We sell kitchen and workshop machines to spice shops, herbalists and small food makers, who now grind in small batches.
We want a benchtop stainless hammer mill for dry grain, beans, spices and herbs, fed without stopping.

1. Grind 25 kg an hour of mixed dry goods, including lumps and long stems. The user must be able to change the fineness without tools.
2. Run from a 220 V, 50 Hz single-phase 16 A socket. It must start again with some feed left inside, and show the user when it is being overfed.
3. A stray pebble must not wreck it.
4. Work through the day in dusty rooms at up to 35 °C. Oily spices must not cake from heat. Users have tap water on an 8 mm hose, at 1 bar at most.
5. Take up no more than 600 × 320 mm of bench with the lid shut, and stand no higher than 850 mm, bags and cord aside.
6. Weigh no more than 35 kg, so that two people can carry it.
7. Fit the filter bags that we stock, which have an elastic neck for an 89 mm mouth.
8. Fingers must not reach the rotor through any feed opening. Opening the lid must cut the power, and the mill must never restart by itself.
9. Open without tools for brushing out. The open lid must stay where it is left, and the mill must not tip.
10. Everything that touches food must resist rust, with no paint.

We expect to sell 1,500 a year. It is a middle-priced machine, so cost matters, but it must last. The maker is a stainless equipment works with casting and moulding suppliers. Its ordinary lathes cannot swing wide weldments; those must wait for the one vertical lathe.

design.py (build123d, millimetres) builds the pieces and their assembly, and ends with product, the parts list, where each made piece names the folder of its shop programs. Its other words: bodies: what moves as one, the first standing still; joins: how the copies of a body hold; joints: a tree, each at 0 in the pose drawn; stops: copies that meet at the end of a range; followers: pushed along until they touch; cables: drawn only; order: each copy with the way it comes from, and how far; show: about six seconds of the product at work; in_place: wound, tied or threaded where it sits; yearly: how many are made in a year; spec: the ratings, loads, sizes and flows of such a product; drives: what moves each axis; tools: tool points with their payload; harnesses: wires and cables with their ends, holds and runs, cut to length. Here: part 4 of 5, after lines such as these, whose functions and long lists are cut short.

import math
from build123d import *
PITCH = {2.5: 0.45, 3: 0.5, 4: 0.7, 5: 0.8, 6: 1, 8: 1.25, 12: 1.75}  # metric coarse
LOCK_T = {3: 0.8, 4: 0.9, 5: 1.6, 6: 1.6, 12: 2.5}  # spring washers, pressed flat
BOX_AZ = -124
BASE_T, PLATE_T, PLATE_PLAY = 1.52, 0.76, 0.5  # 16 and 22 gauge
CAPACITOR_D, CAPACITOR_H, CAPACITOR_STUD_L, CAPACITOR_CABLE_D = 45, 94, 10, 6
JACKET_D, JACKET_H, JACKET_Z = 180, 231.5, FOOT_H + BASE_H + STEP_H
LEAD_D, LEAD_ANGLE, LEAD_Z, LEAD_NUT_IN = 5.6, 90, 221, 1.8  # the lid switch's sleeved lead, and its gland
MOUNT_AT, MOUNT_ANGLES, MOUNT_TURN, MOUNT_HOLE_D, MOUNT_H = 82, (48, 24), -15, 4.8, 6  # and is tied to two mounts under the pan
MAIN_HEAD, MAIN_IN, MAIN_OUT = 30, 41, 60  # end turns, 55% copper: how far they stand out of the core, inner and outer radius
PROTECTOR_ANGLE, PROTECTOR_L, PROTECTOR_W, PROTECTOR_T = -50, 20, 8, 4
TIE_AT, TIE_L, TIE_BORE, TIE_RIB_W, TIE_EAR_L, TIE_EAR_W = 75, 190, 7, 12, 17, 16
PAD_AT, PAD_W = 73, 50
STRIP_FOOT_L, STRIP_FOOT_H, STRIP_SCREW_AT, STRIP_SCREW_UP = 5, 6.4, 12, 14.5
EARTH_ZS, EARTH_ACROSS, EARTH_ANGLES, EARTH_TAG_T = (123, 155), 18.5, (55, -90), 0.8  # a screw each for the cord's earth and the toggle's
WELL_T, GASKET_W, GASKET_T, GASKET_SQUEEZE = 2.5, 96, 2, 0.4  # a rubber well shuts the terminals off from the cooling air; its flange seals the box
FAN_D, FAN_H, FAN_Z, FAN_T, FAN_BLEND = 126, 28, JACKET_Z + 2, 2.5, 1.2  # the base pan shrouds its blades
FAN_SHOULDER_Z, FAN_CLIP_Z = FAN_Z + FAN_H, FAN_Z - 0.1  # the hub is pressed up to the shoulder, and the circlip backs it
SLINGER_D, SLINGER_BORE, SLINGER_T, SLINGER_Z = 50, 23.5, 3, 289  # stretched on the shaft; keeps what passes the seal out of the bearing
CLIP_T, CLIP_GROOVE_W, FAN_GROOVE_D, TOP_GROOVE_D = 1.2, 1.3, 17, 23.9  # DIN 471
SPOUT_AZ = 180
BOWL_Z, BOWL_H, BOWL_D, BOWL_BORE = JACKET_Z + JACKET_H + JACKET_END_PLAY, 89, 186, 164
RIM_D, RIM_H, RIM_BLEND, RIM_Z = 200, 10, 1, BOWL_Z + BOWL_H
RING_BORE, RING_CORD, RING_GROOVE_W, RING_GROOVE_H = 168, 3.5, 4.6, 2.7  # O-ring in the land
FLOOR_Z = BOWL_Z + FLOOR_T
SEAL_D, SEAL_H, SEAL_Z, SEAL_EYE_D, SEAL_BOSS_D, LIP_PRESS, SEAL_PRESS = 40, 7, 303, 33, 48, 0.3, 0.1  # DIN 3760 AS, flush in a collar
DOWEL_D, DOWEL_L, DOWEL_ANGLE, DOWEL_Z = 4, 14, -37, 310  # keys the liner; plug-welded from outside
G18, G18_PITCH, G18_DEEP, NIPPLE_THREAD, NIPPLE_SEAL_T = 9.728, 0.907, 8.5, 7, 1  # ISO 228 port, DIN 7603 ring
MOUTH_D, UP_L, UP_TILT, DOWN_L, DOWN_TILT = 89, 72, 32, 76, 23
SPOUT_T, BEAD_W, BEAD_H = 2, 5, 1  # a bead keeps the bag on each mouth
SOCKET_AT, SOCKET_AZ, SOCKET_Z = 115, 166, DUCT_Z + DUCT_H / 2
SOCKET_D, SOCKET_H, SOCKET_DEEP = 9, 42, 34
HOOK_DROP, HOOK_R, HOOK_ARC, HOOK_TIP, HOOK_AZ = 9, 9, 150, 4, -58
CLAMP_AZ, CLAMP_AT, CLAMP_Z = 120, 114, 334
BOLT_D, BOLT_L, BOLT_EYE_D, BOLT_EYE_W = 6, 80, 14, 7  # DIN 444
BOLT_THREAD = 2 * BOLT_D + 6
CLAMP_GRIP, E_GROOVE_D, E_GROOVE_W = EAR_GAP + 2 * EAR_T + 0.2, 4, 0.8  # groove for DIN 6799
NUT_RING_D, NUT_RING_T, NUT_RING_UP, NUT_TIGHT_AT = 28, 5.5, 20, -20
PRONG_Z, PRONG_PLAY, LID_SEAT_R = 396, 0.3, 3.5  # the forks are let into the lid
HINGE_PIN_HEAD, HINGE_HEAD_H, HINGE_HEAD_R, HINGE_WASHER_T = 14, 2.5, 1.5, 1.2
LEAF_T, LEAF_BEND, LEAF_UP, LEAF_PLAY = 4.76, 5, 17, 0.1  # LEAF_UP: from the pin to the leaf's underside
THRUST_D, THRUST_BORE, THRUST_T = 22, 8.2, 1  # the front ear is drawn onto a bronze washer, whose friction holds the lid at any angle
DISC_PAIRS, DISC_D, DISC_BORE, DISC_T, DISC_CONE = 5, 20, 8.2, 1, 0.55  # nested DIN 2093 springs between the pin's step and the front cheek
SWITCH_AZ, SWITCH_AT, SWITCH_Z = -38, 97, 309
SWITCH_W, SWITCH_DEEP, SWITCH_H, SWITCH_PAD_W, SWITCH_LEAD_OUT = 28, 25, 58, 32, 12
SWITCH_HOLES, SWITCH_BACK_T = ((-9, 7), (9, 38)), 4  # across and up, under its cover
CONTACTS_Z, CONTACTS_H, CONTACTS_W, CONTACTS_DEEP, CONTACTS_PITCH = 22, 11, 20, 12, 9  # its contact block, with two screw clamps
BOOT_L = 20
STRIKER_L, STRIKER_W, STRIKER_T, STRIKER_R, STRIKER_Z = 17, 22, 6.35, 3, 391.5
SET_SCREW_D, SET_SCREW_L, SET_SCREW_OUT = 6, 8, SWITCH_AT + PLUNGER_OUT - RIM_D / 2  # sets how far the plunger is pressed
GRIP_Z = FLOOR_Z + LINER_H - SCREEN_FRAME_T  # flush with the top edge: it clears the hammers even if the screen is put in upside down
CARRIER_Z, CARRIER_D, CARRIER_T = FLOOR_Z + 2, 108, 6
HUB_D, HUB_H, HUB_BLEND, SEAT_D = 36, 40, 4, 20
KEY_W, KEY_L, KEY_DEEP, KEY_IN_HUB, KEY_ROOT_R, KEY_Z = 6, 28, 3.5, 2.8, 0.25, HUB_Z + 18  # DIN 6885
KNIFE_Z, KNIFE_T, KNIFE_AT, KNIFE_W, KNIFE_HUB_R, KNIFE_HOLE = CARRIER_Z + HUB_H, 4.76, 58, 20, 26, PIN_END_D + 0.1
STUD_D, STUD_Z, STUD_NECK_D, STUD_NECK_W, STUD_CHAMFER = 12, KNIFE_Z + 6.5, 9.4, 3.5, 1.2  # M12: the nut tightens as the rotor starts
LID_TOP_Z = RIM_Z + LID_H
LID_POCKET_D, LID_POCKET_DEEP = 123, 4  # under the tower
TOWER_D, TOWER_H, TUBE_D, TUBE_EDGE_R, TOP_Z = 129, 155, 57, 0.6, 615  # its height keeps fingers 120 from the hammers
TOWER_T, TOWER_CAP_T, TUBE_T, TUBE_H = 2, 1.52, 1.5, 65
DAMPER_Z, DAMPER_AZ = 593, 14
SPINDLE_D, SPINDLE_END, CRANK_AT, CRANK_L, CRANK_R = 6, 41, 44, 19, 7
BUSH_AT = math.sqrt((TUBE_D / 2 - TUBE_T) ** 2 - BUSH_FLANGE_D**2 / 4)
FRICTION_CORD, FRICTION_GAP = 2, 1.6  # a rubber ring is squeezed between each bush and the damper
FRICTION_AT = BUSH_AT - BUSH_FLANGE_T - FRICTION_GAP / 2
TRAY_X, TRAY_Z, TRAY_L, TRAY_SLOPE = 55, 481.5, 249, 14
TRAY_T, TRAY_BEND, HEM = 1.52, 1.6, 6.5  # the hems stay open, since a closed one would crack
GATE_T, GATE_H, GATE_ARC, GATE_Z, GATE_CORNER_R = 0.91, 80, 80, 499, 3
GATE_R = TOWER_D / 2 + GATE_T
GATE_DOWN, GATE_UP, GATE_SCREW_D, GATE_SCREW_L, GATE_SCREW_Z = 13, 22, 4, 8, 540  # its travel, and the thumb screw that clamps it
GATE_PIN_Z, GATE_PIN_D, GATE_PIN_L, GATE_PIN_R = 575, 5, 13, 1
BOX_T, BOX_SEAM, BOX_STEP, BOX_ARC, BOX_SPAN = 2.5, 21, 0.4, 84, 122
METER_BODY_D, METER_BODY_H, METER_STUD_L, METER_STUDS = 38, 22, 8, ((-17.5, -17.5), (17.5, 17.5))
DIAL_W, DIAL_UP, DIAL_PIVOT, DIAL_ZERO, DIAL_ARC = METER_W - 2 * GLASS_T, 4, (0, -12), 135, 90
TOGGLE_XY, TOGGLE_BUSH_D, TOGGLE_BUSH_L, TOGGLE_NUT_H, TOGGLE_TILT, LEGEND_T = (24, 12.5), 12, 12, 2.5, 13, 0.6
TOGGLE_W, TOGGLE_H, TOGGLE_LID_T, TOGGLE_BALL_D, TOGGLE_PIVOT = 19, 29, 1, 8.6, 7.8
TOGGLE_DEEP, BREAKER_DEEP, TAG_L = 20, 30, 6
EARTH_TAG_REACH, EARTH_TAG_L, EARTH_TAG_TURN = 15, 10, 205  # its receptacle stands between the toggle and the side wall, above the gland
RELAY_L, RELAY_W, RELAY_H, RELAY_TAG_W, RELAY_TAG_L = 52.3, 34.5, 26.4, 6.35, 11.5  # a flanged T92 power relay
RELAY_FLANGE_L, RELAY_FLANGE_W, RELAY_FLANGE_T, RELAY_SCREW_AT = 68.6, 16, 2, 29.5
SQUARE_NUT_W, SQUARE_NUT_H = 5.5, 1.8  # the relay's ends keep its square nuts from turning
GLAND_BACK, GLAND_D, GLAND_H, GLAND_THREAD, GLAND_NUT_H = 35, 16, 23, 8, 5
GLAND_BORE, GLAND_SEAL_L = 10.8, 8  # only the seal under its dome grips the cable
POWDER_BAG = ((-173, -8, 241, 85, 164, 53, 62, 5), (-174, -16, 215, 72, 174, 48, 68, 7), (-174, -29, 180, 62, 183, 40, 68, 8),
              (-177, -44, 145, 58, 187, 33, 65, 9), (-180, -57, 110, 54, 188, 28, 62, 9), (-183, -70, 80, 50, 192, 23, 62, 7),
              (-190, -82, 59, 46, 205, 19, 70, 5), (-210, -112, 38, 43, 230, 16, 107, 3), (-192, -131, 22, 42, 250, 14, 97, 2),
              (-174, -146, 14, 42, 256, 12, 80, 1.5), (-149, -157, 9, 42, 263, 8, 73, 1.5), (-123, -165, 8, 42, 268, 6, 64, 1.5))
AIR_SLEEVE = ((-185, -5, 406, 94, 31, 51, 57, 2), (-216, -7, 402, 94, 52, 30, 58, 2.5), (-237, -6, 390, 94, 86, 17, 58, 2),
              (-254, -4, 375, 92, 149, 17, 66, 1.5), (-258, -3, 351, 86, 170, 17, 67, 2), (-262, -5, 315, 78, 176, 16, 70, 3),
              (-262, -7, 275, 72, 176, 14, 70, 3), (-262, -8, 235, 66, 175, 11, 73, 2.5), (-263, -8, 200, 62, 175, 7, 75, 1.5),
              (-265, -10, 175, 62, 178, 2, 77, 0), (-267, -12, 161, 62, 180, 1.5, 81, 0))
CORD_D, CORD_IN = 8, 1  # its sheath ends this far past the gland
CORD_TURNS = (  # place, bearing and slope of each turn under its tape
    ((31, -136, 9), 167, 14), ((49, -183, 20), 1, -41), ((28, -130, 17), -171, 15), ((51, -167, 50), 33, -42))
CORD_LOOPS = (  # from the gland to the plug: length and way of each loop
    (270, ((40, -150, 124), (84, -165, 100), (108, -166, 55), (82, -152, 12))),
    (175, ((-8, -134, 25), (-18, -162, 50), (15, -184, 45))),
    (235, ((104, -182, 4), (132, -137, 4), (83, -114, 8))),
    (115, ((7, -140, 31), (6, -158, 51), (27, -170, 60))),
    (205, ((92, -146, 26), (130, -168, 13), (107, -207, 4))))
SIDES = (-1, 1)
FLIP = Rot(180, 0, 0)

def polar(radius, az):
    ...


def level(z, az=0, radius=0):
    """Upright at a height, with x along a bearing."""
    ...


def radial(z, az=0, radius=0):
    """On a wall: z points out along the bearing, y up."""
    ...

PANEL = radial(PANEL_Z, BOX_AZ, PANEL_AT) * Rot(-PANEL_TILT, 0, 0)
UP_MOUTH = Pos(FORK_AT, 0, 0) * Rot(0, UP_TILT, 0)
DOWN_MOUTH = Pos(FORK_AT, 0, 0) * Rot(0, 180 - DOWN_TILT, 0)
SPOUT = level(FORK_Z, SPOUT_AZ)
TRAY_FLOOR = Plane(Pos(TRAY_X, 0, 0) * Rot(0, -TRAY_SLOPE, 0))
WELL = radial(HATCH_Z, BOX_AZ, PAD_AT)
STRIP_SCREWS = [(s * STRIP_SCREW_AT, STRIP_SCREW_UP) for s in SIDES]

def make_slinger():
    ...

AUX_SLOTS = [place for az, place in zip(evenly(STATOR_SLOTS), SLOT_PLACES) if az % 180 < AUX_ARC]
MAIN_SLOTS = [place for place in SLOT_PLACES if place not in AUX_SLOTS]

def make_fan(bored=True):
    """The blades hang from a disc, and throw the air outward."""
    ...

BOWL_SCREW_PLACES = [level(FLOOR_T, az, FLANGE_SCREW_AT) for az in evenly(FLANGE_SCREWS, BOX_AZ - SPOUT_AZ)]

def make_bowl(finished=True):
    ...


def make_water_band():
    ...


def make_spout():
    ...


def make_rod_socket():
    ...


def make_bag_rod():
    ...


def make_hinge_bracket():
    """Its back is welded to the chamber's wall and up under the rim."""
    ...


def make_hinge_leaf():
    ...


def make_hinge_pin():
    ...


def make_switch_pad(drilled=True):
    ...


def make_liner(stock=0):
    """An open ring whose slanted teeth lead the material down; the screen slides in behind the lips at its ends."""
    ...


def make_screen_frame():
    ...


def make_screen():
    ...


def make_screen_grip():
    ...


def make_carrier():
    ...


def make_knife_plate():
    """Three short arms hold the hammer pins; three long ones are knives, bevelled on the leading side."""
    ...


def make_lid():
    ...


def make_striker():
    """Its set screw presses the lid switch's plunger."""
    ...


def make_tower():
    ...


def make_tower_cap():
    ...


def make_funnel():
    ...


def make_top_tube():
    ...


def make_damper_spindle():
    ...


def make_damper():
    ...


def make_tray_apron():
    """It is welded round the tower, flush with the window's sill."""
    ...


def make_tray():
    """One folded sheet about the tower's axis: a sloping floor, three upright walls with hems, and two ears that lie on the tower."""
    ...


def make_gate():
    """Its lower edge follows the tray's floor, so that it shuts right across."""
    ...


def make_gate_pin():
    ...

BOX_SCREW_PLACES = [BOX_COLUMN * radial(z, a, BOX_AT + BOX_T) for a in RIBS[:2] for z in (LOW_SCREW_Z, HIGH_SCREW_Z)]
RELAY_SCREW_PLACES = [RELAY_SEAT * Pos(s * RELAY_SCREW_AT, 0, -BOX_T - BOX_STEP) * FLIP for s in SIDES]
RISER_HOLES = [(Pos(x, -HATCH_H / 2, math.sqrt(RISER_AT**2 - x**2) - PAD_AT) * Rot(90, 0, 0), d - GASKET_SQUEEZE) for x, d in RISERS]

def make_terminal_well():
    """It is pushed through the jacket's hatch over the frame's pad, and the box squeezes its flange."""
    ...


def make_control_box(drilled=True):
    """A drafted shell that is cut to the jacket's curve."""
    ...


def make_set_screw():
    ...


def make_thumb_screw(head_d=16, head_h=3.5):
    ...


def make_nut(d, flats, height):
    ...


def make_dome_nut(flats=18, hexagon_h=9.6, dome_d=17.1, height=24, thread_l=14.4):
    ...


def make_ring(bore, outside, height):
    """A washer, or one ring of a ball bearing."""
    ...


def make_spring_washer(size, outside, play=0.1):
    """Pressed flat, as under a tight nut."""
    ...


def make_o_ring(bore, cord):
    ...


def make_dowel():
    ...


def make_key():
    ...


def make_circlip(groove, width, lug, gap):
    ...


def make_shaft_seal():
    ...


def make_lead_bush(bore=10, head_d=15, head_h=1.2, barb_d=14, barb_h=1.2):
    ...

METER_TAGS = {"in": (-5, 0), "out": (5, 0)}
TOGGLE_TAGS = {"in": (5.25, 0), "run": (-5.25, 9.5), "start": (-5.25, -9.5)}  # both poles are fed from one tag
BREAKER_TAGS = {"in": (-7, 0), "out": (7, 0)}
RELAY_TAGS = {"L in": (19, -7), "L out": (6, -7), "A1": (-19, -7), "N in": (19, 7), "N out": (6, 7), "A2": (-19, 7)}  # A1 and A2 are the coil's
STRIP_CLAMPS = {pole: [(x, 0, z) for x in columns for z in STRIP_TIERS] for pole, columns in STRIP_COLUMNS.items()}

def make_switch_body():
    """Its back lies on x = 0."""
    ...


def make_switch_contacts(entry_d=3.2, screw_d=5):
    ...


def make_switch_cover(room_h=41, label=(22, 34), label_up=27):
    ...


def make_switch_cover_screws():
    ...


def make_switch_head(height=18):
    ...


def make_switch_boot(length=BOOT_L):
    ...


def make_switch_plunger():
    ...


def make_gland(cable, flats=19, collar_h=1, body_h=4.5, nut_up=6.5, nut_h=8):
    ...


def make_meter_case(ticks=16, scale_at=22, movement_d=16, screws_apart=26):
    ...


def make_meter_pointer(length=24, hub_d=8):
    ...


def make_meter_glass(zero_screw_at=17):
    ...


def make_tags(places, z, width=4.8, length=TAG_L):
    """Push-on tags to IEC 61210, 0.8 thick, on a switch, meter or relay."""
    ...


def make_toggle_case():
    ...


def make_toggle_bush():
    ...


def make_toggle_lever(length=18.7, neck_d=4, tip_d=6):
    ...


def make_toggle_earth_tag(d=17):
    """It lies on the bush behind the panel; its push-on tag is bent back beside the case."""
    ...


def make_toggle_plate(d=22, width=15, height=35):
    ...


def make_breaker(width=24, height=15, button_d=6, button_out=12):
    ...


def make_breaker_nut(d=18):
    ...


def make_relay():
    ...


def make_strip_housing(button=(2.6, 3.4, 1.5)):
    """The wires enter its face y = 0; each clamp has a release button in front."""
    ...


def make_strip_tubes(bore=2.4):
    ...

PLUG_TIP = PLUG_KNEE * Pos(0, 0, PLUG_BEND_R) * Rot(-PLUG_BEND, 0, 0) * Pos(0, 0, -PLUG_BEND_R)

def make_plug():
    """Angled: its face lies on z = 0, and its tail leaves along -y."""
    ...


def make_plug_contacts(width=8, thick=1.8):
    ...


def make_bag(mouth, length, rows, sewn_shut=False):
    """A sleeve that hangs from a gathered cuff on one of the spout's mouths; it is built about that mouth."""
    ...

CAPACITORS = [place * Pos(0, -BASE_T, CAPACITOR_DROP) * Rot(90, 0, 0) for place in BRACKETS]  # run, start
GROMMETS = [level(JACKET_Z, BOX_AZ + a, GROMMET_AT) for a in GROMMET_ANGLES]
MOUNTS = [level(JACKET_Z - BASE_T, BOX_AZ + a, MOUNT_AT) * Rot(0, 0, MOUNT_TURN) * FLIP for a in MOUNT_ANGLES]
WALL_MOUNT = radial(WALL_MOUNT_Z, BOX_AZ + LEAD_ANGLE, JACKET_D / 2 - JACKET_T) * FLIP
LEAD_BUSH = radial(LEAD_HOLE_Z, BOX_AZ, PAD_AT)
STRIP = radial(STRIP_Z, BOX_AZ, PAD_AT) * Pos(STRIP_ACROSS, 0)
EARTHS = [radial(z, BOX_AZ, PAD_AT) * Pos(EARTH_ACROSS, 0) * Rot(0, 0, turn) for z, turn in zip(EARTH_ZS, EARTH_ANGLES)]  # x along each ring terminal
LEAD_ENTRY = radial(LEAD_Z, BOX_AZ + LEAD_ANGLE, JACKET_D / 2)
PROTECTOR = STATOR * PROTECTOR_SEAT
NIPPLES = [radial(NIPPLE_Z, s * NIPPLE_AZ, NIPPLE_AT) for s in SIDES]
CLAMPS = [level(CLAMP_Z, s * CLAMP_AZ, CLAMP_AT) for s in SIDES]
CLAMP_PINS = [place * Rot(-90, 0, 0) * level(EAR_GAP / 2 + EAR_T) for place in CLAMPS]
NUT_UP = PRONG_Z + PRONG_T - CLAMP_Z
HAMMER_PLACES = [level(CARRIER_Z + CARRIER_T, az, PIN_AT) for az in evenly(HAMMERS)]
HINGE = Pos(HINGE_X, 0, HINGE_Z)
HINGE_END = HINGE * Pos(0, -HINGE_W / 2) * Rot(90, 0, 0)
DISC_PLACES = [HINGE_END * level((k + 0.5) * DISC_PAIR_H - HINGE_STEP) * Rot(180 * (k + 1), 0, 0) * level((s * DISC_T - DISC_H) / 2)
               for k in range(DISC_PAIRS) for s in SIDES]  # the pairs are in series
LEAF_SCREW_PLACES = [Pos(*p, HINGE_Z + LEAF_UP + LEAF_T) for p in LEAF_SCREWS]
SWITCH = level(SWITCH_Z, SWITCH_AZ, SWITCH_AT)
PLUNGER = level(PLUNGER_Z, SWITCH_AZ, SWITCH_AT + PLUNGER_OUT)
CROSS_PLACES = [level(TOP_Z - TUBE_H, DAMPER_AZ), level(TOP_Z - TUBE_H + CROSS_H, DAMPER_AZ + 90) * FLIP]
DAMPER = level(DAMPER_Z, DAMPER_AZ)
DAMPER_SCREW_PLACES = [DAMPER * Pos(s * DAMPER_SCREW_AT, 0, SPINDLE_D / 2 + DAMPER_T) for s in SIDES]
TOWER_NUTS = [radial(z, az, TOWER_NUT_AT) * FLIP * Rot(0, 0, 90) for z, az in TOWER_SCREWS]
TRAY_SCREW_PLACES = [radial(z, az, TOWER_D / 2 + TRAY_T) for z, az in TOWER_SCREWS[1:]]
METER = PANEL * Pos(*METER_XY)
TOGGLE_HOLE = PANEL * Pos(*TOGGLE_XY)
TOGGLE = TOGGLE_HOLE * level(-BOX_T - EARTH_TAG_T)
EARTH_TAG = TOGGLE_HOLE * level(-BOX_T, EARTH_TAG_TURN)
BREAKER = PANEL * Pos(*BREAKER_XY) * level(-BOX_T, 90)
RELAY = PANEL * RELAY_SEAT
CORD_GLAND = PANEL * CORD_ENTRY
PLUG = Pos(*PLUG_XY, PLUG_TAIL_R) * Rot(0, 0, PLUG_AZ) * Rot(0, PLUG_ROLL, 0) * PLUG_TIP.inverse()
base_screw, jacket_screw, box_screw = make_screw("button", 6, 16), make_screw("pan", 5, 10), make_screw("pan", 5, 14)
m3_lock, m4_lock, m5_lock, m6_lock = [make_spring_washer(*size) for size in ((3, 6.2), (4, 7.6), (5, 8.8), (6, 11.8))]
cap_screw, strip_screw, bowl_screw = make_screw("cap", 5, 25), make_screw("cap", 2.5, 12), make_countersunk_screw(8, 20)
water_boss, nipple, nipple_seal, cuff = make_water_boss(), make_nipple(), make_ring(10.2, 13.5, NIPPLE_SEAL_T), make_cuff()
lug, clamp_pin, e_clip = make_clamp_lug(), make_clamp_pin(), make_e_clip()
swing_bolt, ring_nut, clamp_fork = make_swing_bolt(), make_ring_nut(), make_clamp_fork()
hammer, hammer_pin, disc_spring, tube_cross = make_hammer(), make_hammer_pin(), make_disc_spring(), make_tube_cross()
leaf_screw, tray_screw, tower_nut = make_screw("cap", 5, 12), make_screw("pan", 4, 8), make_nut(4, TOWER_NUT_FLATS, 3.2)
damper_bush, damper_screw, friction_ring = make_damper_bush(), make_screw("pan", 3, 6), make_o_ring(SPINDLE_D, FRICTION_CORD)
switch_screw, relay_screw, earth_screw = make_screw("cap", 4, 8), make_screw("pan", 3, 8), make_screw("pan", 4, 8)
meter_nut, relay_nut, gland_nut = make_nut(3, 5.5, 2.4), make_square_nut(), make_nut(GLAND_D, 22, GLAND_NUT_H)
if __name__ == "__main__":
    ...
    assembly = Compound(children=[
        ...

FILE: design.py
        level(SLINGER_Z) * make_slinger(),  # Slinger-1
        level(FAN_Z) * make_fan(),  # Fan-1
        level(FAN_CLIP_Z - CLIP_T, 90) * make_circlip(FAN_GROOVE_D, 2.4, 3.9, 3.6),  # Fan circlip-1
        LEAD_BUSH * make_lead_bush(),  # Lead bush-1
        STRIP * make_strip_housing(),  # Terminal strip-1
        STRIP * make_strip_tubes(),  # Terminal strip tubes-1
        *[STRIP * Pos(*p, STRIP_FOOT_H) * strip_screw for p in STRIP_SCREWS],  # Strip screw
        *[p * level(EARTH_TAG_T) * m4_lock for p in EARTHS],  # Earth lock washer
        *[p * level(EARTH_TAG_T + LOCK_T[4]) * earth_screw for p in EARTHS],  # Earth screw
        WELL * make_terminal_well(),  # Terminal well-1

        level(BOWL_Z, SPOUT_AZ) * make_bowl(),  # Bowl-1
        level(BOWL_Z, SPOUT_AZ) * make_water_band(),  # Water band-1
        *[p * water_boss for p in NIPPLES],  # Water boss
        *[p * nipple_seal for p in NIPPLES],  # Nipple seal
        *[p * level(NIPPLE_SEAL_T) * nipple for p in NIPPLES],  # Hose nipple
        SPOUT * make_spout(),  # Spout-1
        level(SOCKET_Z, SOCKET_AZ, SOCKET_AT) * make_rod_socket(),  # Rod socket-1
        Pos(*polar(SOCKET_AT, SOCKET_AZ)) * level(SOCKET_Z + SOCKET_H - SOCKET_DEEP, HOOK_AZ) * make_bag_rod(),  # Bag rod-1
        SPOUT * DOWN_MOUTH * make_bag(DOWN_MOUTH, DOWN_L, POWDER_BAG),  # Powder bag-1
        SPOUT * DOWN_MOUTH * level(DOWN_L - BEAD_W) * cuff,  # Powder bag cuff-1
        SPOUT * UP_MOUTH * make_bag(UP_MOUTH, UP_L, AIR_SLEEVE, sewn_shut=True),  # Air sleeve-1
        SPOUT * UP_MOUTH * level(UP_L - BEAD_W) * cuff,  # Air sleeve cuff-1
        level(SEAL_Z + SEAL_H) * FLIP * make_shaft_seal(),  # Shaft seal-1
        level(RIM_Z - RING_GROOVE_H / 2) * make_o_ring(RING_BORE, RING_CORD),  # Lid ring-1
        *[level(BOWL_Z, SPOUT_AZ) * p * bowl_screw for p in BOWL_SCREW_PLACES],  # Bowl screw
        *[p * lug for p in CLAMPS],  # Clamp lug
        *[p * clamp_pin for p in CLAMP_PINS],  # Clamp pin
        *[p * level(-CLAMP_GRIP - 0.05, 180) * FLIP * e_clip for p in CLAMP_PINS],  # Clamp clip
        *[p * swing_bolt for p in CLAMPS],  # Swing bolt
        *[p * level(NUT_UP, NUT_TIGHT_AT) * ring_nut for p in CLAMPS],  # Ring nut
        HINGE * make_hinge_bracket(),  # Hinge bracket-1
        HINGE_END * make_hinge_pin(),  # Hinge pin-1
        *[p * disc_spring for p in DISC_PLACES],  # Disc spring
        HINGE_END * level(-LEAF_T - THRUST_T) * make_ring(THRUST_BORE, THRUST_D, THRUST_T),  # Friction washer-1
        HINGE_END * make_ring(5.3, 15, HINGE_WASHER_T),  # Hinge washer-1
        HINGE_END * level(HINGE_WASHER_T) * jacket_screw,  # Hinge screw-1

        level(FLOOR_Z, SPOUT_AZ) * make_liner(),  # Liner-1
        radial(DOWEL_Z, SPOUT_AZ + DOWEL_ANGLE, BOWL_D / 2 - DOWEL_L) * make_dowel(),  # Liner dowel-1
        level(FLOOR_Z, SPOUT_AZ) * make_screen(),  # Screen-1
        level(FLOOR_Z, SPOUT_AZ) * make_screen_frame(),  # Screen frame-1
        level(GRIP_Z, SPOUT_AZ) * make_screen_grip(),  # Screen grip-1
        radial(KEY_Z, 0, SEAT_D / 2 - KEY_DEEP) * Rot(0, 0, 90) * make_key(),  # Key-1
        level(CARRIER_Z) * make_carrier(),  # Carrier-1
        *[p * hammer_pin for p in HAMMER_PLACES],  # Hammer pin
        *[p * hammer for p in HAMMER_PLACES],  # Hammer
        level(KNIFE_Z) * make_knife_plate(),  # Knife plate-1
        level(KNIFE_Z + KNIFE_T) * make_spring_washer(STUD_D, 21.1, 0.2),  # Rotor washer-1
        level(KNIFE_Z + KNIFE_T + LOCK_T[STUD_D]) * make_dome_nut(),  # Rotor nut-1

        level(RIM_Z) * make_lid(),  # Lid-1
        HINGE * make_hinge_leaf(),  # Hinge leaf-1
        *[p * m5_lock for p in LEAF_SCREW_PLACES],  # Leaf washer
        *[p * level(LOCK_T[5]) * leaf_screw for p in LEAF_SCREW_PLACES],  # Leaf screw
        *[level(PRONG_Z, s * CLAMP_AZ, CLAMP_AT) * clamp_fork for s in SIDES],  # Clamp fork
        level(STRIKER_Z, SWITCH_AZ, RIM_D / 2) * make_striker(),  # Striker-1
        PLUNGER * level(SET_SCREW_L) * make_set_screw(),  # Striker screw-1
        level(LID_TOP_Z - LID_POCKET_DEEP) * make_funnel(),  # Funnel-1
        level(LID_TOP_Z) * make_tower(),  # Tower-1
        *[p * tower_nut for p in TOWER_NUTS],  # Tower nut
        level(LID_TOP_Z + TOWER_H) * make_tower_cap(),  # Tower cap-1
        level(TOP_Z - TUBE_H, DAMPER_AZ) * make_top_tube(),  # Top tube-1
        *[p * tube_cross for p in CROSS_PLACES],  # Tube cross
        *[DAMPER * radial(0, az, BUSH_AT) * damper_bush for az in (180, 0)],  # Damper bush
        DAMPER * make_damper_spindle(),  # Damper spindle-1
        DAMPER * level(SPINDLE_D / 2) * make_damper(),  # Damper-1
        *[p * m3_lock for p in DAMPER_SCREW_PLACES],  # Damper washer
        *[p * level(LOCK_T[3]) * damper_screw for p in DAMPER_SCREW_PLACES],  # Damper screw
        *[DAMPER * radial(0, 0, s * FRICTION_AT) * friction_ring for s in SIDES],  # Friction ring
        level(TRAY_Z) * TRAY_FLOOR.location * level(-TRAY_T) * make_tray_apron(),  # Tray apron-1
        level(TRAY_Z) * make_tray(),  # Tray-1
        *[p * m4_lock for p in TRAY_SCREW_PLACES],  # Tray washer
        *[p * level(LOCK_T[4]) * tray_screw for p in TRAY_SCREW_PLACES],  # Tray screw
        level(GATE_Z) * make_gate(),  # Gate-1
        radial(GATE_PIN_Z, 0, GATE_R) * make_gate_pin(),  # Gate pin-1
        radial(GATE_SCREW_Z, 0, GATE_R) * make_thumb_screw(),  # Gate screw-1

        SWITCH * make_switch_pad(),  # Switch pad-1
        SWITCH * make_switch_body(),  # Lid switch body-1
        SWITCH * make_switch_contacts(),  # Lid switch contacts-1
        SWITCH * make_switch_cover(),  # Lid switch cover-1
        SWITCH * make_switch_cover_screws(),  # Lid switch cover screws-1
        SWITCH * make_switch_head(),  # Lid switch head-1
        SWITCH * Pos(SWITCH_LEAD_OUT, 0) * make_switch_boot(),  # Lid switch boot-1
        PLUNGER * make_switch_plunger(),  # Lid switch plunger-1
        *[SWITCH * Plane.YZ.location * Pos(*p, SWITCH_BACK_T) * switch_screw for p in SWITCH_HOLES],  # Switch screw
        PANEL * make_control_box(),  # Control box-1
        *[PANEL * p * box_screw for p in BOX_SCREW_PLACES],  # Box screw
        METER * make_meter_case(),  # Ammeter-1
        METER * Pos(*DIAL_PIVOT) * level(DIAL_UP, DIAL_ZERO) * make_meter_pointer(),  # Ammeter pointer-1
        METER * make_meter_glass(),  # Ammeter glass-1
        METER * make_tags(METER_TAGS, -METER_BODY_H),  # Ammeter terminals-1
        *[METER * Pos(*p, -BOX_T) * FLIP * meter_nut for p in METER_STUDS],  # Ammeter nut
        TOGGLE * make_toggle_case(),  # Toggle case-1
        TOGGLE * make_toggle_bush(),  # Toggle bush-1
        TOGGLE * level(TOGGLE_PIVOT) * Rot(TOGGLE_TILT, 0, 0) * make_toggle_lever(),  # Toggle lever-1
        EARTH_TAG * make_toggle_earth_tag(),  # Toggle earth tag-1
        TOGGLE_HOLE * make_toggle_plate(),  # Toggle plate-1
        TOGGLE_HOLE * level(LEGEND_T) * make_nut(TOGGLE_BUSH_D, 15, TOGGLE_NUT_H),  # Toggle nut-1
        BREAKER * make_breaker(),  # Breaker-1
        BREAKER * make_tags(BREAKER_TAGS, -BREAKER_DEEP),  # Breaker terminals-1
        BREAKER * level(BOX_T) * make_breaker_nut(),  # Breaker nut-1
        RELAY * make_relay(),  # Relay-1
        RELAY * make_tags(RELAY_TAGS, RELAY_H + RELAY_TAG_L, RELAY_TAG_W, RELAY_TAG_L),  # Relay terminals-1
        *[PANEL * p * relay_screw for p in RELAY_SCREW_PLACES],  # Relay screw
        *[RELAY * Pos(s * RELAY_SCREW_AT, 0, RELAY_FLANGE_T) * relay_nut for s in SIDES],  # Relay nut
        CORD_GLAND * make_gland(CORD_D),  # Cord gland-1
        CORD_GLAND * level(-BOX_T - BOX_STEP) * FLIP * gland_nut,  # Gland nut-2
        PLUG * make_plug(),  # Plug-1
        PLUG * make_plug_contacts(),  # Plug contacts-1
    ])


# ======== product

def xyz(place, *offset):
    return [round(v, 3) for v in (place * Pos(*offset)).position]


def way(place, *direction):
    return [round(v, 6) for v in (place * Pos(*direction)).position - place.position]


def outward(az):
    return way(level(0, az), 1, 0, 0)


def copies(name, count):
    return [f"{name}-{k + 1}" for k in range(count)]


def made(material, finish, *names):
    return {name: {"folder": name.lower().replace(" ", "_"), "material": material, "finish": finish} for name in names}


def bought(name, material, finish, grams, **more):
    return {"bought": name, "material": material, "finish": finish, "grams": grams, **more}


def thread(male, d, pitch, start, end, x=0, y=0):
    return {"male": male, "d": d, "pitch": pitch, "from": [x, y, start], "to": [x, y, end]}


def joint(name, kind, on, at, axis, **more):
    return {"name": name, "type": kind, "on": on, "moves": name, "at": at, "axis": axis, **more}


def put(names, direction, travel):
    return {"put": [names] if isinstance(names, str) else names, "from": direction, "travel": travel}


def cable(d, finish, *points):
    headings = [(Vector(b) - Vector(a)).normalized() for a, b in zip([points[0], *points], [*points[1:], points[-1]])]
    return {"d": d, "finish": finish, "through": [["frame", list(p), [round(v, 3) for v in h]] for p, h in zip(points, headings)]}


def on(place, *points):
    return [xyz(place, *p) for p in points]


def in_box(*points):
    return on(PANEL, *points)


def in_jacket(*points):
    """Bearing from the control box, radius and height."""
    return [xyz(level(z, BOX_AZ + a, r), 0, 0, 0) for a, r, z in points]


def in_well(*points):
    return on(WELL, *points)


def end(piece, by, place, at, out, row=None, **more):
    return {"on": piece, "by": by, "at": xyz(place, *at), "out": way(place, *out), **({"row": way(place, *row)} if row else {}), **more}


def clamped(after=None, **clamps):
    """An end on the terminal strip, one wire to a clamp. A pole's clamps count from the left; the even ones lie next to the frame."""
    pins = {pole: STRIP_CLAMPS[pole][k] for pole, k in clamps.items()}
    middle = [sum(v) / len(pins) for v in zip(*pins.values())]
    return end("Terminal strip-1", "spring", STRIP, middle, (0, -1, 0), pins={pole: xyz(STRIP, *p) for pole, p in pins.items()},
               **({"after": after} if after else {}))


def passage(place, at, along=(0, 0, 1), **more):
    """A hold, or the place where a sheath ends."""
    return {"at": xyz(place, *at), "along": way(place, *along), **more}


def run(start, stop, length, points):
    """Single wires, bent by hand along the points."""
    return {"via": [start, length, *points, stop], "dressed": True}


def harness(name, after, runs, **conductors):
    stops = [stop for r in runs for stop in (r["via"] if isinstance(r, dict) else r) if isinstance(stop, str)]
    return {"name": name, "after": after, "ends": {k: ENDS[k] for k in stops if k in ENDS}, "holds": {k: HOLDS[k] for k in stops if k in HOLDS},
            "runs": runs, **conductors}


STAINLESS, BLADE_STEEL, BRUSHED, POLISHED = "stainless steel 304", "stainless steel 420", "stainless steel", "chrome"
CLOTH, BLACK, ZINC = "#8b968c fabric", "black plastic", "zinc steel"
LID_SWITCH = "plunger limit switch 250 V 5 A, 28 wide, IP65"
TOGGLE_SWITCH = "toggle switch 250 V 15 A, two poles on one feed, off - run - sprung start, M12 bush, tags 4.8"
AMMETER = "panel ammeter 0 to 15 A AC, 45 x 45"
OVERLOAD = "thermal overload circuit breaker 250 V 10 A, push to reset, M10 bush"
POWER_RELAY = "flanged power relay T92, two make contacts 30 A 277 V, motor load 3 hp 240 V, 110 A locked rotor, coil 220 V 50 Hz"
GLAND = "black nylon cable gland M16 x 1.5 with strain relief"
MAINS_PLUG = "Chinese mains plug GB 1002, three flat blades, angled, 16 A, moulded on a 1 m cord 3 x 1.5 mm2 for 90 C"
RUN_CAPACITOR = "potted film run capacitor 40 uF 450 V with a silicone cable 2 x 1 mm2 and an M8 stud"
START_CAPACITOR = "potted start capacitor 150 uF 330 V with its own electronic cut-out, a silicone cable 2 x 1 mm2 and an M8 stud"
RUBBER_FOOT = "rubber foot 30 x 15, screw hole M5, 21 kg"
TERMINAL_STRIP = "spring-clamp terminal strip, 5 poles (3 for four wires, 2 for two), 0.5 to 1.5 mm2, 450 V, 17.5 A, 105 C"
LOCK_WASHER = "spring lock washer M6, DIN 127 B, 6.1 x 11.8 x 1.6"
BAG = f"sewn polyester powder bag 180 x 450, elastic neck {MOUTH_D}"
SLEEVE = f"sewn polyester air filter sleeve 150 x 380, elastic neck {MOUTH_D}"

UP, DOWN, PANEL_OUT, PANEL_IN, BOX_SIDE = [0, 0, 1], [0, 0, -1], way(PANEL, 0, 0, 1), way(PANEL, 0, 0, -1), outward(BOX_AZ)
RPM, RATED_NM, PEAK_NM = 2840, 5, 9  # it starts with 8 N m at 35 A, and loses 270 W at its rated load
TRAY_LOAD_AT = 200
CLAMP_NAMES, NUT_TURNS = ("front", "rear"), 3
RING_REACH = NUT_UP + NUT_TURNS * PITCH[BOLT_D] + NUT_RING_UP
RING_ACROSS = (NUT_RING_D - NUT_RING_T) / 2 * abs(math.sin(math.radians(NUT_TIGHT_AT))) + NUT_RING_T / 2
BOLT_SWING = round(180 + math.degrees(math.asin((CLAMP_AT - JACKET_D / 2 - RING_ACROSS) / RING_REACH)), 1)  # until the ring meets the jacket
NUTS_SLACK = {f"{side} nut": 360 * NUT_TURNS for side in CLAMP_NAMES}
BOLTS_DOWN = {f"{side} bolt": 180 for side in CLAMP_NAMES}

SLOT_LINERS = copies("Slot liner", len(AUX_SLOTS)) + copies("Long slot liner", len(MAIN_SLOTS))

# ---- wiring
# Supply: 220 V, 50 Hz by plug and cord; 8.4 A, and 35 A for the second of a start. The 10 A breaker protects every wire behind it.
# Power: L - breaker - L1 - toggle - L2 - ammeter - L3 - relay - U1, and N - relay - U2, by the harnesses "Mains cord" and "Panel".
# Motor: the main winding lies between U1 and U2, the auxiliary winding between U1 and Z2, and both capacitors between Z2 and U2;
#   the start capacitor cuts itself out when the motor is up to speed. The fan is on the motor's shaft.
# Interlock: U1 - thermal protector - TP - lid switch - K1 - relay coil - N, so the relay holds itself; the toggle at off drops it.
# Start: the toggle's sprung pole feeds U1 from L1; the motor's neutral stays open until the relay has pulled in.
# Earth: the cord's earth has a screw of its own in the bare motor frame, and the toggle's bush is bonded to a second one.
LINE_A, MAIN_A, AUX_A, COIL_A = 8.4, 7, 4, 0.02
SEAL_UP = GLAND_H - GLAND_SEAL_L / 2
WINDING_LEADS = {"main U1": (1.5, -2.5), "main U2": (-1.5, -2.5), "aux Z1": (1.5, 3.5), "aux Z2": (-1.5, 3.5)}  # behind the bush, from its axis

ENDS = {
    # insulated receptacles; those on the relay's L out and N in are crimped on two wires, in barrels for 2.5 mm2
    **{f"breaker {k}": end("Breaker terminals-1", "flag 4.8", BREAKER, (*p, -BREAKER_DEEP - TAG_L), (0, -1, 0), UP) for k, p in BREAKER_TAGS.items()},
    **{f"toggle {k}": end("Toggle case-1", "flag 4.8", TOGGLE, (*p, -TOGGLE_DEEP - TAG_L), (0, 1, 0), UP) for k, p in TOGGLE_TAGS.items()},
    **{f"meter {k}": end("Ammeter terminals-1", "flag 4.8", METER, (*p, -METER_BODY_H - TAG_L), (0, 1, 0), UP) for k, p in METER_TAGS.items()},
    **{f"relay {k}": end("Relay terminals-1", "spade 6.3", RELAY, (*p, RELAY_H + RELAY_TAG_L), UP, (0, 1, 0)) for k, p in RELAY_TAGS.items()},
    "toggle earth": end("Toggle earth tag-1", "spade 4.8", EARTH_TAG, (EARTH_TAG_T / 2 - EARTH_TAG_REACH, 0, -EARTH_TAG_L), DOWN, (0, 1, 0)),
    **{f"earth {k}": end(f"Earth screw-{k}", "ring M4", p, (0, 0, 0), (1, 0, 0), UP) for k, p in enumerate(EARTHS, 1)},
    "clamp U1": clamped("Strip screw-2", U1=0), "clamp U2": clamped("Strip screw-2", U2=2),
    "clamp Z1": clamped("Strip screw-2", U1=2), "clamp Z2": clamped("Strip screw-2", Z2=2),
    "clamp T1": clamped("Strip screw-2", U1=3), "clamp T2": clamped("Strip screw-2", TP=0),
    "run clamps": clamped(Z2=1, U2=0), "start clamps": clamped(Z2=3, U2=1), "lid clamps": clamped("Terminal well-1", TP=1, K1=0),
    "feed U1": clamped(U1=1), "feed U2": clamped(U2=3), "return K1": clamped(K1=1),
    **{k: end("Main winding-1" if p[1] < 0 else "Auxiliary winding-1", "lead", LEAD_BUSH, (*p, MAIN_OUT - PAD_AT), UP)
       for k, p in WINDING_LEADS.items()},
    "protector": end("Thermal protector-1", "lead", PROTECTOR, (PROTECTOR_L / 2, 0, PROTECTOR_T - 1), (1, 0, 0), (0, 1, 0), pitch=PROTECTOR_W / 2),
    "run capacitor": end("Capacitor-1", "lead", CAPACITORS[0], (0, 0, CAPACITOR_H), UP),
    "start capacitor": end("Start capacitor-1", "lead", CAPACITORS[1], (0, 0, CAPACITOR_H), UP),
    "lid switch": end("Lid switch contacts-1", "screw", SWITCH, (SWITCH_LEAD_OUT, 0, CONTACTS_Z), DOWN, (0, 1, 0),
                      pitch=CONTACTS_PITCH, after="Switch screw-2"),
    "plug": end("Plug-1", "mould", PLUG * PLUG_TIP, (0, 0, 0), (0, -1, 0)),
    "cord sheath": passage(CORD_GLAND, (0, 0, -GLAND_THREAD - CORD_IN), DOWN, on="Cord gland-1", by="strip"),
}
HOLDS = {
    "lacing": passage(radial(PROTECTOR.position.Z + 2, BOX_AZ - 14, MAIN_OUT + 1.7), (0, 0, 0), (1, 0, 0), by="tape", on="Main winding-1"),
    **{f"riser {k}": passage(WELL * p, (0, 0, -WELL_T / 2), by="Terminal well-1", after="Terminal well-1")
       for k, (p, _) in enumerate(RISER_HOLES, 1)},
    **{f"grommet {k}": passage(p, (0, 0, -BASE_T), by=f"Grommet-{k}") for k, p in enumerate(GROMMETS, 1)},
    **{f"tie {k}": passage(p, (0, 0, MOUNT_H + LEAD_D / 2), (0, 1, 0), tie=f"Tie mount-{k}", after="Tie mount-2") for k, p in enumerate(MOUNTS, 1)},
    "lead gland": passage(LEAD_ENTRY, (0, 0, SEAL_UP), by="Lead gland-1"),
    "wall tie": passage(WALL_MOUNT, (0, 0, MOUNT_H + LEAD_D / 2), (0, 1, 0), tie="Wall mount-1"),
    "boot": passage(SWITCH, (SWITCH_LEAD_OUT, 0, -BOOT_L / 2), by="Lid switch boot-1", after="Lid switch boot-1"),
    "cord gland": passage(CORD_GLAND, (0, 0, SEAL_UP), DOWN, by="Cord gland-1"),
    **{f"coil {k}": passage(Pos(at) * Rot(0, 0, az) * Rot(0, -slope, 0), (0, 0, 0), (1, 0, 0), by="tape", on="Plug-1")
       for k, (at, az, slope) in enumerate(CORD_TURNS, 1)},
}
CORD_STOPS = [*[k for k in HOLDS if k.startswith("coil")], "plug"]

HARNESSES = [
    # the windings' leads are brazed on, sleeved and laced in before the varnish dip, and drawn through the bush once the core is in the frame
    harness("Motor leads", "Thermal protector-1", [
        run("main U1", "clamp U1", 29, in_well((0, -10, 1), (-2, -7, 4))),
        run("main U2", "clamp U2", 31, in_well((-3, -10, 2.5), (-5.5, -6, 5.5))),
        run("aux Z1", "clamp Z1", 23, in_well((1.5, -5.5, -1), (0.5, -3.5, 2.5))),
        run("aux Z2", "clamp Z2", 35, in_well((-0.5, -4.5, -6), (-2.5, -6.5, 3.5), (-14.5, -3, 1))),
        ["protector", 29, "lacing"],
        run("lacing", "clamp T1", 39, in_well((-8.5, -8.5, -12), (-3, -7, -11), (0, -7.5, -4), (0.5, -6, 3.5))),
        run("lacing", "clamp T2", 41, in_well((0, -7, -12), (3, -7.5, -9), (3.5, -7, 1), (3.5, -4, 3.5))),
    ], wires=[
        ["U1", "main U1.1", "clamp U1.U1", "1.5 mm2 PTFE black", MAIN_A],
        ["U2", "main U2.1", "clamp U2.U2", "1.5 mm2 PTFE blue", MAIN_A],
        ["U1", "aux Z1.1", "clamp Z1.U1", "1 mm2 PTFE white", AUX_A],
        ["Z2", "aux Z2.1", "clamp Z2.Z2", "1 mm2 PTFE brown", AUX_A],
        ["U1", "protector.1", "clamp T1.U1", "0.75 mm2 PTFE red", COIL_A],
        ["TP", "protector.2", "clamp T2.TP", "0.75 mm2 PTFE red", COIL_A]]),
    harness("Run capacitor cable", "Terminal well-1", [
        ["run capacitor", 62, "grommet 1", 50, "riser 1", 27, "run clamps"],
    ], cables=[
        {"kind": "2x1 black silicone cable", "d": CAPACITOR_CABLE_D, "from": "run capacitor", "to": "run clamps",
         "cores": [["Z2", "1", "Z2", "brown", AUX_A], ["U2", "2", "U2", "blue", AUX_A]]}]),
    harness("Start capacitor cable", "Terminal well-1", [
        ["start capacitor", 98, "grommet 2", 50, "riser 2", 27, "start clamps"],
    ], cables=[
        {"kind": "2x1 black silicone cable", "d": CAPACITOR_CABLE_D, "from": "start capacitor", "to": "start clamps",
         "cores": [["Z2", "1", "Z2", "brown"], ["U2", "2", "U2", "blue"]]}]),  # 14 A for the second of a start, and nothing after it
    # it hangs from its gland, comes down between the fins with the jacket, and is threaded through the pan as the column is set on it
    harness("Lid switch lead", "Gland nut-1", [
        ["lid switch", 30, "boot"],
        {"via": ["boot", 87, *on(LEAD_ENTRY, (-5, 34, 24), (-1, 8, 32)),
                 "lead gland", 103, *in_jacket((LEAD_ANGLE, 82, LEAD_Z), (LEAD_ANGLE, 75, LEAD_Z - 12)), "wall tie", 86,
                 "grommet 4", 75, *in_jacket((86, 80, 54), (77, 85, 53), (62, 85, 58)), "tie 1", 35, "tie 2", 33,
                 "grommet 3", 50, "riser 3", 27, "lid clamps"], "cover": "yellow sleeve"},  # silicone-coated glass braid
    ], wires=[
        ["K1", "lid switch.1", "lid clamps.K1", "1 mm2 silicone red", COIL_A],
        ["TP", "lid switch.2", "lid clamps.TP", "1 mm2 silicone red", COIL_A]]),
    harness("Panel", "Breaker nut-1", [
        run("breaker out", "toggle in", 73, in_box((41, -12, -46), (42, -2, -51), (41, 17, -49), (35, 25, -41), (31, 25, -34))),
        run("toggle run", "meter in", 58, in_box((14, 35, -29), (-5, 36, -28), (-15, 31, -28))),
        run("meter out", "relay L in", 42, in_box((-5, 27, -25), (4, 27, -25))),
        run("toggle start", "relay L out", 40, in_box((16, 15, -30), (9, 24, -32), (1, 23, -30))),
        # loops, which let the box stand off the jacket while these four are connected
        run("relay L out", "feed U1", 115, in_box((-4, 18, -29), (-10, 21, -31), (-32, 21, -36), (-41, 15, -41), (-42, 4, -47), (-29, -4, -53),
            (-14, 0, -55))),
        run("relay N out", "feed U2", 100, in_box((-8, 23, -41), (-25, 27, -40), (-35, 23, -41), (-38, 15, -44), (-30, 3, -49), (-16, 1, -52))),
        run("relay A1", "return K1", 108, in_box((-35, 22, -30), (-41, 20, -35), (-42, 2, -44), (-37, -3, -47), (-24, -6, -50),
            (-9, -2, -53), (7, 12, -52))),
        run("toggle earth", "earth 2", 105, in_box((34, 28, -35), (24, 36, -35), (4, 34, -32), (-3, 30, -36), (-4, 25, -40),
            (7, 10, -49), (15, 11, -54))),
    ], wires=[
        ["L1", "breaker out.1", "toggle in.1", "1.5 mm2 silicone brown", LINE_A],
        ["L2", "toggle run.1", "meter in.1", "1.5 mm2 silicone brown", LINE_A],
        ["L3", "meter out.1", "relay L in.1", "1.5 mm2 silicone brown", LINE_A],
        ["U1", "relay L out.1", "feed U1.U1", "1.5 mm2 silicone black", LINE_A],
        ["U1", "toggle start.1", "relay L out.1", "1 mm2 silicone black"],
        ["U2", "relay N out.1", "feed U2.U2", "1.5 mm2 silicone blue", LINE_A],
        ["K1", "return K1.K1", "relay A1.1", "1 mm2 silicone red", COIL_A],
        ["PE", "toggle earth.1", "earth 2.1", "1.5 mm2 silicone green-yellow"]]),
    harness("Mains cord", "Plug-1", [
        ["cord sheath", SEAL_UP + GLAND_THREAD + CORD_IN, "cord gland",
         *[item for (length, points), stop in zip(CORD_LOOPS, CORD_STOPS) for item in (length, *map(list, points), stop)]],
        run("cord sheath", "breaker in", 60, in_box((29, -2, -42), (32, -9, -54), (37, -16, -55), (41, -25, -46))),
        run("cord sheath", "relay N in", 46, in_box((31, 4, -36), (28, 18, -40), (19, 21, -42))),
        # the earth core has the most slack, so it lets go last
        run("cord sheath", "earth 1", 95, in_box((22, 3, -35), (15, 10, -35), (8, 23, -35), (13, 32, -34), (28, 33, -42), (28, 17, -58))),
        run("relay N in", "relay A2", 56, in_box((9, 21, -39), (5, 23, -37), (-17, 23, -38))),
    ], wires=[
        ["L", "cord sheath.1", "breaker in.1", "1.5 mm2 brown", LINE_A],
        ["N", "cord sheath.2", "relay N in.1", "1.5 mm2 blue", LINE_A],
        ["PE", "cord sheath.3", "earth 1.1", "1.5 mm2 green-yellow"],
        ["N", "relay N in.1", "relay A2.1", "1 mm2 silicone blue", COIL_A],
    ], cables=[
        {"kind": "3x1.5 grey mains cord", "d": CORD_D, "from": "plug", "to": "cord sheath",
         "cores": [["L", "L", "1", "brown", LINE_A], ["N", "N", "2", "blue", LINE_A], ["PE", "PE", "3", "green-yellow"]]}]),
]

product = {
    "name": "Benchtop stainless hammer mill",
    "yearly": 1500,
    "pieces": {
        **made(STAINLESS, POLISHED, "Base pan", "Spout"),
        **made(STAINLESS, BRUSHED, "Foot post", "Bottom plate", "Capacitor bracket", "Jacket", "Bowl", "Water band", "Water boss",
               "Rod socket", "Bag rod", "Clamp lug", "Clamp pin", "Hinge bracket", "Hinge pin", "Switch pad", "Screen", "Screen frame",
               "Carrier", "Lid", "Hinge leaf", "Clamp fork", "Striker", "Funnel", "Tower", "Tower cap", "Top tube", "Tube cross", "Damper spindle",
               "Damper", "Tray", "Tray apron", "Gate", "Gate pin", "Screen grip"),
        **made(BLADE_STEEL, BRUSHED, "Shaft", "Liner", "Hammer", "Hammer pin", "Knife plate"),
        **made("aluminium A356", "aluminium", "Lower shield", "Upper shield"),
        **made("aluminium 99.5%", "aluminium", "Rotor cage"),
        **made("aluminium 6063-T6", "aluminium", "Motor frame"),
        **made("electrical steel M400-50A", "steel", "Stator core", "Rotor core"),
        **made("copper winding", "copper", "Main winding", "Auxiliary winding"),
        **made("polyester film", "white plastic", "Slot liner", "Long slot liner", "Slot wedge"),
        **made("aramid paper", "#e8dfc0 plastic", "Phase paper"),
        **made("mild steel S235", ZINC, "Bearing cap"),
        **made("rubber NBR", "black rubber", "Slinger", "Terminal well"),
        **made("PA6-GF30", BLACK, "Fan"),
        **made("ABS V0", BLACK, "Control box"),

        # foot, bowl, hinge, jacket, box, switch and striker screws have a nylon patch that locks them
        **{name: {"bought": size} for name, size in {
            "Foot screw": "ISO7045 M5x16", "Base screw": "ISO7380 M6x16", "Capacitor nut": "ISO4035 M8",
            "Tie rod": f"ROD M6x{TIE_L}", "Tie nut": "ISO4032 M6", "Tie washer": "ISO7089 M6", "Cap screw": "ISO4762 M5x25",
            "Strip screw": "ISO4762 M2.5x12", "Earth screw": "ISO7045 M4x8",
            "Switch screw": "ISO4762 M4x8", "Ammeter nut": "ISO4032 M3",
            "Lower bearing inner": "BEARING 6204", "Lower bearing outer": "BEARING 6204",
            "Upper bearing inner": "BEARING 6205", "Upper bearing outer": "BEARING 6205"}.items()},
        **{name: {"bought": size, "material": STAINLESS, "finish": BRUSHED} for name, size in {
            "Jacket screw": "ISO7045 M5x10", "Box screw": "ISO7045 M5x14", "Bowl screw": "ISO10642 M8x20", "Clamp clip": "DIN6799 4",
            "Hinge screw": "ISO7045 M5x10", "Liner dowel": f"ISO2338 {DOWEL_D}x{DOWEL_L}", "Rotor nut": "DIN1587 M12",
            "Leaf screw": "ISO4762 M5x12", "Striker screw": f"ISO4026 M{SET_SCREW_D}x{SET_SCREW_L}", "Damper screw": "ISO7045 M3x6",
            "Tray screw": "ISO7045 M4x8", "Tower nut": "ISO4032 M4"}.items()},
        # nylon, since the relay's screws can be touched from outside
        "Relay screw": {"bought": "ISO7045 M3x8", "material": "PA6", "finish": BLACK},
        "Relay nut": bought("square nut M3, DIN 562, 5.5 x 1.8", ZINC, ZINC, 0.3, threads=[thread(False, 3, PITCH[3], 0, SQUARE_NUT_H)]),
        "Lid ring": {"bought": f"ORING {RING_BORE}x{RING_CORD}", "material": "silicone", "finish": "white rubber"},
        "Friction ring": {"bought": f"ORING {SPINDLE_D}x{FRICTION_CORD}", "material": "silicone", "finish": "white rubber"},
        "Damper bush": bought("flanged plain bush 6 x 8 x 4, flange 12, food-grade plastic", "acetal (POM)", "light grey plastic", 0.2),
        "Nipple seal": bought("flat sealing ring DIN 7603 10 x 13.5 x 1, aluminium, for G 1/8", "aluminium", "aluminium", 0.2),
        "Base lock washer": bought(LOCK_WASHER, ZINC, ZINC, 0.9),
        "Tie lock washer": bought(LOCK_WASHER, ZINC, ZINC, 0.9),
        "Cap lock washer": bought("spring lock washer M5, DIN 7980, square section, 5.1 x 8.8 x 1.6", ZINC, ZINC, 0.5),
        "Earth lock washer": bought("spring lock washer M4, DIN 127 B, 4.1 x 7.6 x 0.9", ZINC, ZINC, 0.2),
        "Damper washer": bought("spring lock washer M3, DIN 127 B, 3.1 x 6.2 x 0.8, stainless", STAINLESS, BRUSHED, 0.1),
        "Tray washer": bought("spring lock washer M4, DIN 127 B, 4.1 x 7.6 x 0.9, stainless", STAINLESS, BRUSHED, 0.2),
        "Leaf washer": bought("spring lock washer M5, DIN 7980, square section, 5.1 x 8.8 x 1.6, stainless", STAINLESS, BRUSHED, 0.5),
        "Rotor washer": bought("spring lock washer M12, DIN 127 B, 12.2 x 21.1 x 2.5, stainless", STAINLESS, BRUSHED, 4),
        "Foot": bought(RUBBER_FOOT, "rubber", "black rubber", 9.9),
        "Foot washer": bought(RUBBER_FOOT, "steel", ZINC, 0.8),
        "Grommet": bought("rubber grommet for a 10 mm hole, 10 x 6, 1.5 mm panel", "rubber", "black rubber", 0.7, flexible=True),
        "Lead bush": bought("barbed rubber sleeve grommet for a 12 mm hole in a 9 mm wall", "rubber", "black rubber", 0.6, flexible=True),
        "Tie mount": bought("push-in cable tie mount for a 4.8 mm hole, 1.5 mm panel, ties to 3 wide", "PA6", "white plastic", 0.4),
        "Wall mount": bought("self-adhesive cable tie mount 12.5 x 12.5, acrylic foam tape, 105 C", "PA6", "white plastic", 0.4),
        "Wave washer": bought("wave spring washer for bearing 6204, 46.6 x 39.2 x 0.6, 90 N", "spring steel", "blackened steel", 2.4, flexible=True),
        "Bearing circlip": bought("shaft circlip DIN 471 25 x 1.2, groove 23.9 x 1.3", "spring steel", "blackened steel", 1.8, flexible=True),
        "Fan circlip": bought("shaft circlip DIN 471 18 x 1.2, groove 17 x 1.3", "spring steel", "blackened steel", 1.1, flexible=True),
        "Shaft seal": bought("rotary shaft seal 25 x 40 x 7, type AS, fkm", "rubber FKM", "black rubber", 12),
        "Key": bought("parallel key DIN6885 A 6 x 6 x 28, stainless", STAINLESS, BRUSHED, 7.6),
        "Hinge washer": bought("large washer ISO 7093 M5, 5.3 x 15 x 1.2, stainless", STAINLESS, BRUSHED, 1.5),
        "Disc spring": bought(f"disc spring DIN 2093, {DISC_D} x {DISC_BORE} x {DISC_T}, 1200 N at 0.4, stainless", "stainless spring steel 301", BRUSHED, 2),
        "Friction washer": bought(f"bronze thrust washer {THRUST_BORE} x {THRUST_D} x {THRUST_T}", "phosphor bronze", "bronze", 2.9),
        "Swing bolt": bought(f"eye bolt DIN 444 B M6 x {BOLT_L}, stainless", STAINLESS, BRUSHED, 23,
                             threads=[thread(True, BOLT_D, PITCH[BOLT_D], BOLT_L, BOLT_L - BOLT_THREAD)]),
        "Ring nut": bought("ring nut M6, eye 17, stainless", STAINLESS, POLISHED, 19, threads=[thread(False, BOLT_D, PITCH[BOLT_D], 0, 11)]),
        "Gate screw": bought("knurled thumb screw M4 x 8, low, head 16 x 3.5", STAINLESS, BRUSHED, 6,
                             threads=[thread(True, GATE_SCREW_D, PITCH[GATE_SCREW_D], 0, -GATE_SCREW_L)]),
        "Hose nipple": bought("hose fitting G1/8 for 8 mm hose, with clamp nut", "brass", POLISHED, 21,
                              threads=[thread(True, G18, G18_PITCH, 0, -NIPPLE_THREAD)]),
        "Powder bag": bought(BAG, "fabric", CLOTH, 35),
        "Powder bag cuff": bought(BAG, "rubber", CLOTH, 4, flexible=True),
        "Air sleeve": bought(SLEEVE, "fabric", CLOTH, 28),
        "Air sleeve cuff": bought(SLEEVE, "rubber", CLOTH, 4, flexible=True),

        "Capacitor": bought(RUN_CAPACITOR, "PP", "white plastic", 172, threads=[thread(True, 8, PITCH[8], 0, -CAPACITOR_STUD_L)]),
        "Start capacitor": bought(START_CAPACITOR, "PP", BLACK, 170, threads=[thread(True, 8, PITCH[8], 0, -CAPACITOR_STUD_L)]),
        "Thermal protector": bought("sleeved bimetal motor protector 250 V 5 A, opens at 130 C, 20 x 8 x 4", "PBT-GF30", "white plastic", 2),
        "Terminal strip": bought(TERMINAL_STRIP, "PA6", "white plastic", 4.4),
        "Terminal strip tubes": bought(TERMINAL_STRIP, "brass", "brass", 4.8),
        "Lead gland": bought(GLAND, "PA6", BLACK, 6, threads=[thread(True, GLAND_D, 1.5, 0, -GLAND_THREAD)]),
        "Cord gland": bought(GLAND, "PA6", BLACK, 6, threads=[thread(True, GLAND_D, 1.5, 0, -GLAND_THREAD)]),
        "Gland nut": bought("lock nut M16 x 1.5, nylon", "PA6", BLACK, 1.3, threads=[thread(False, GLAND_D, 1.5, 0, GLAND_NUT_H)]),
        "Lid switch body": bought(LID_SWITCH, "zinc", "#a9a9a7 paint", 55),
        "Lid switch contacts": bought(LID_SWITCH, "bakelite", BLACK, 5),
        "Lid switch cover": bought(LID_SWITCH, "PBT-GF30", "#34508f plastic", 18),
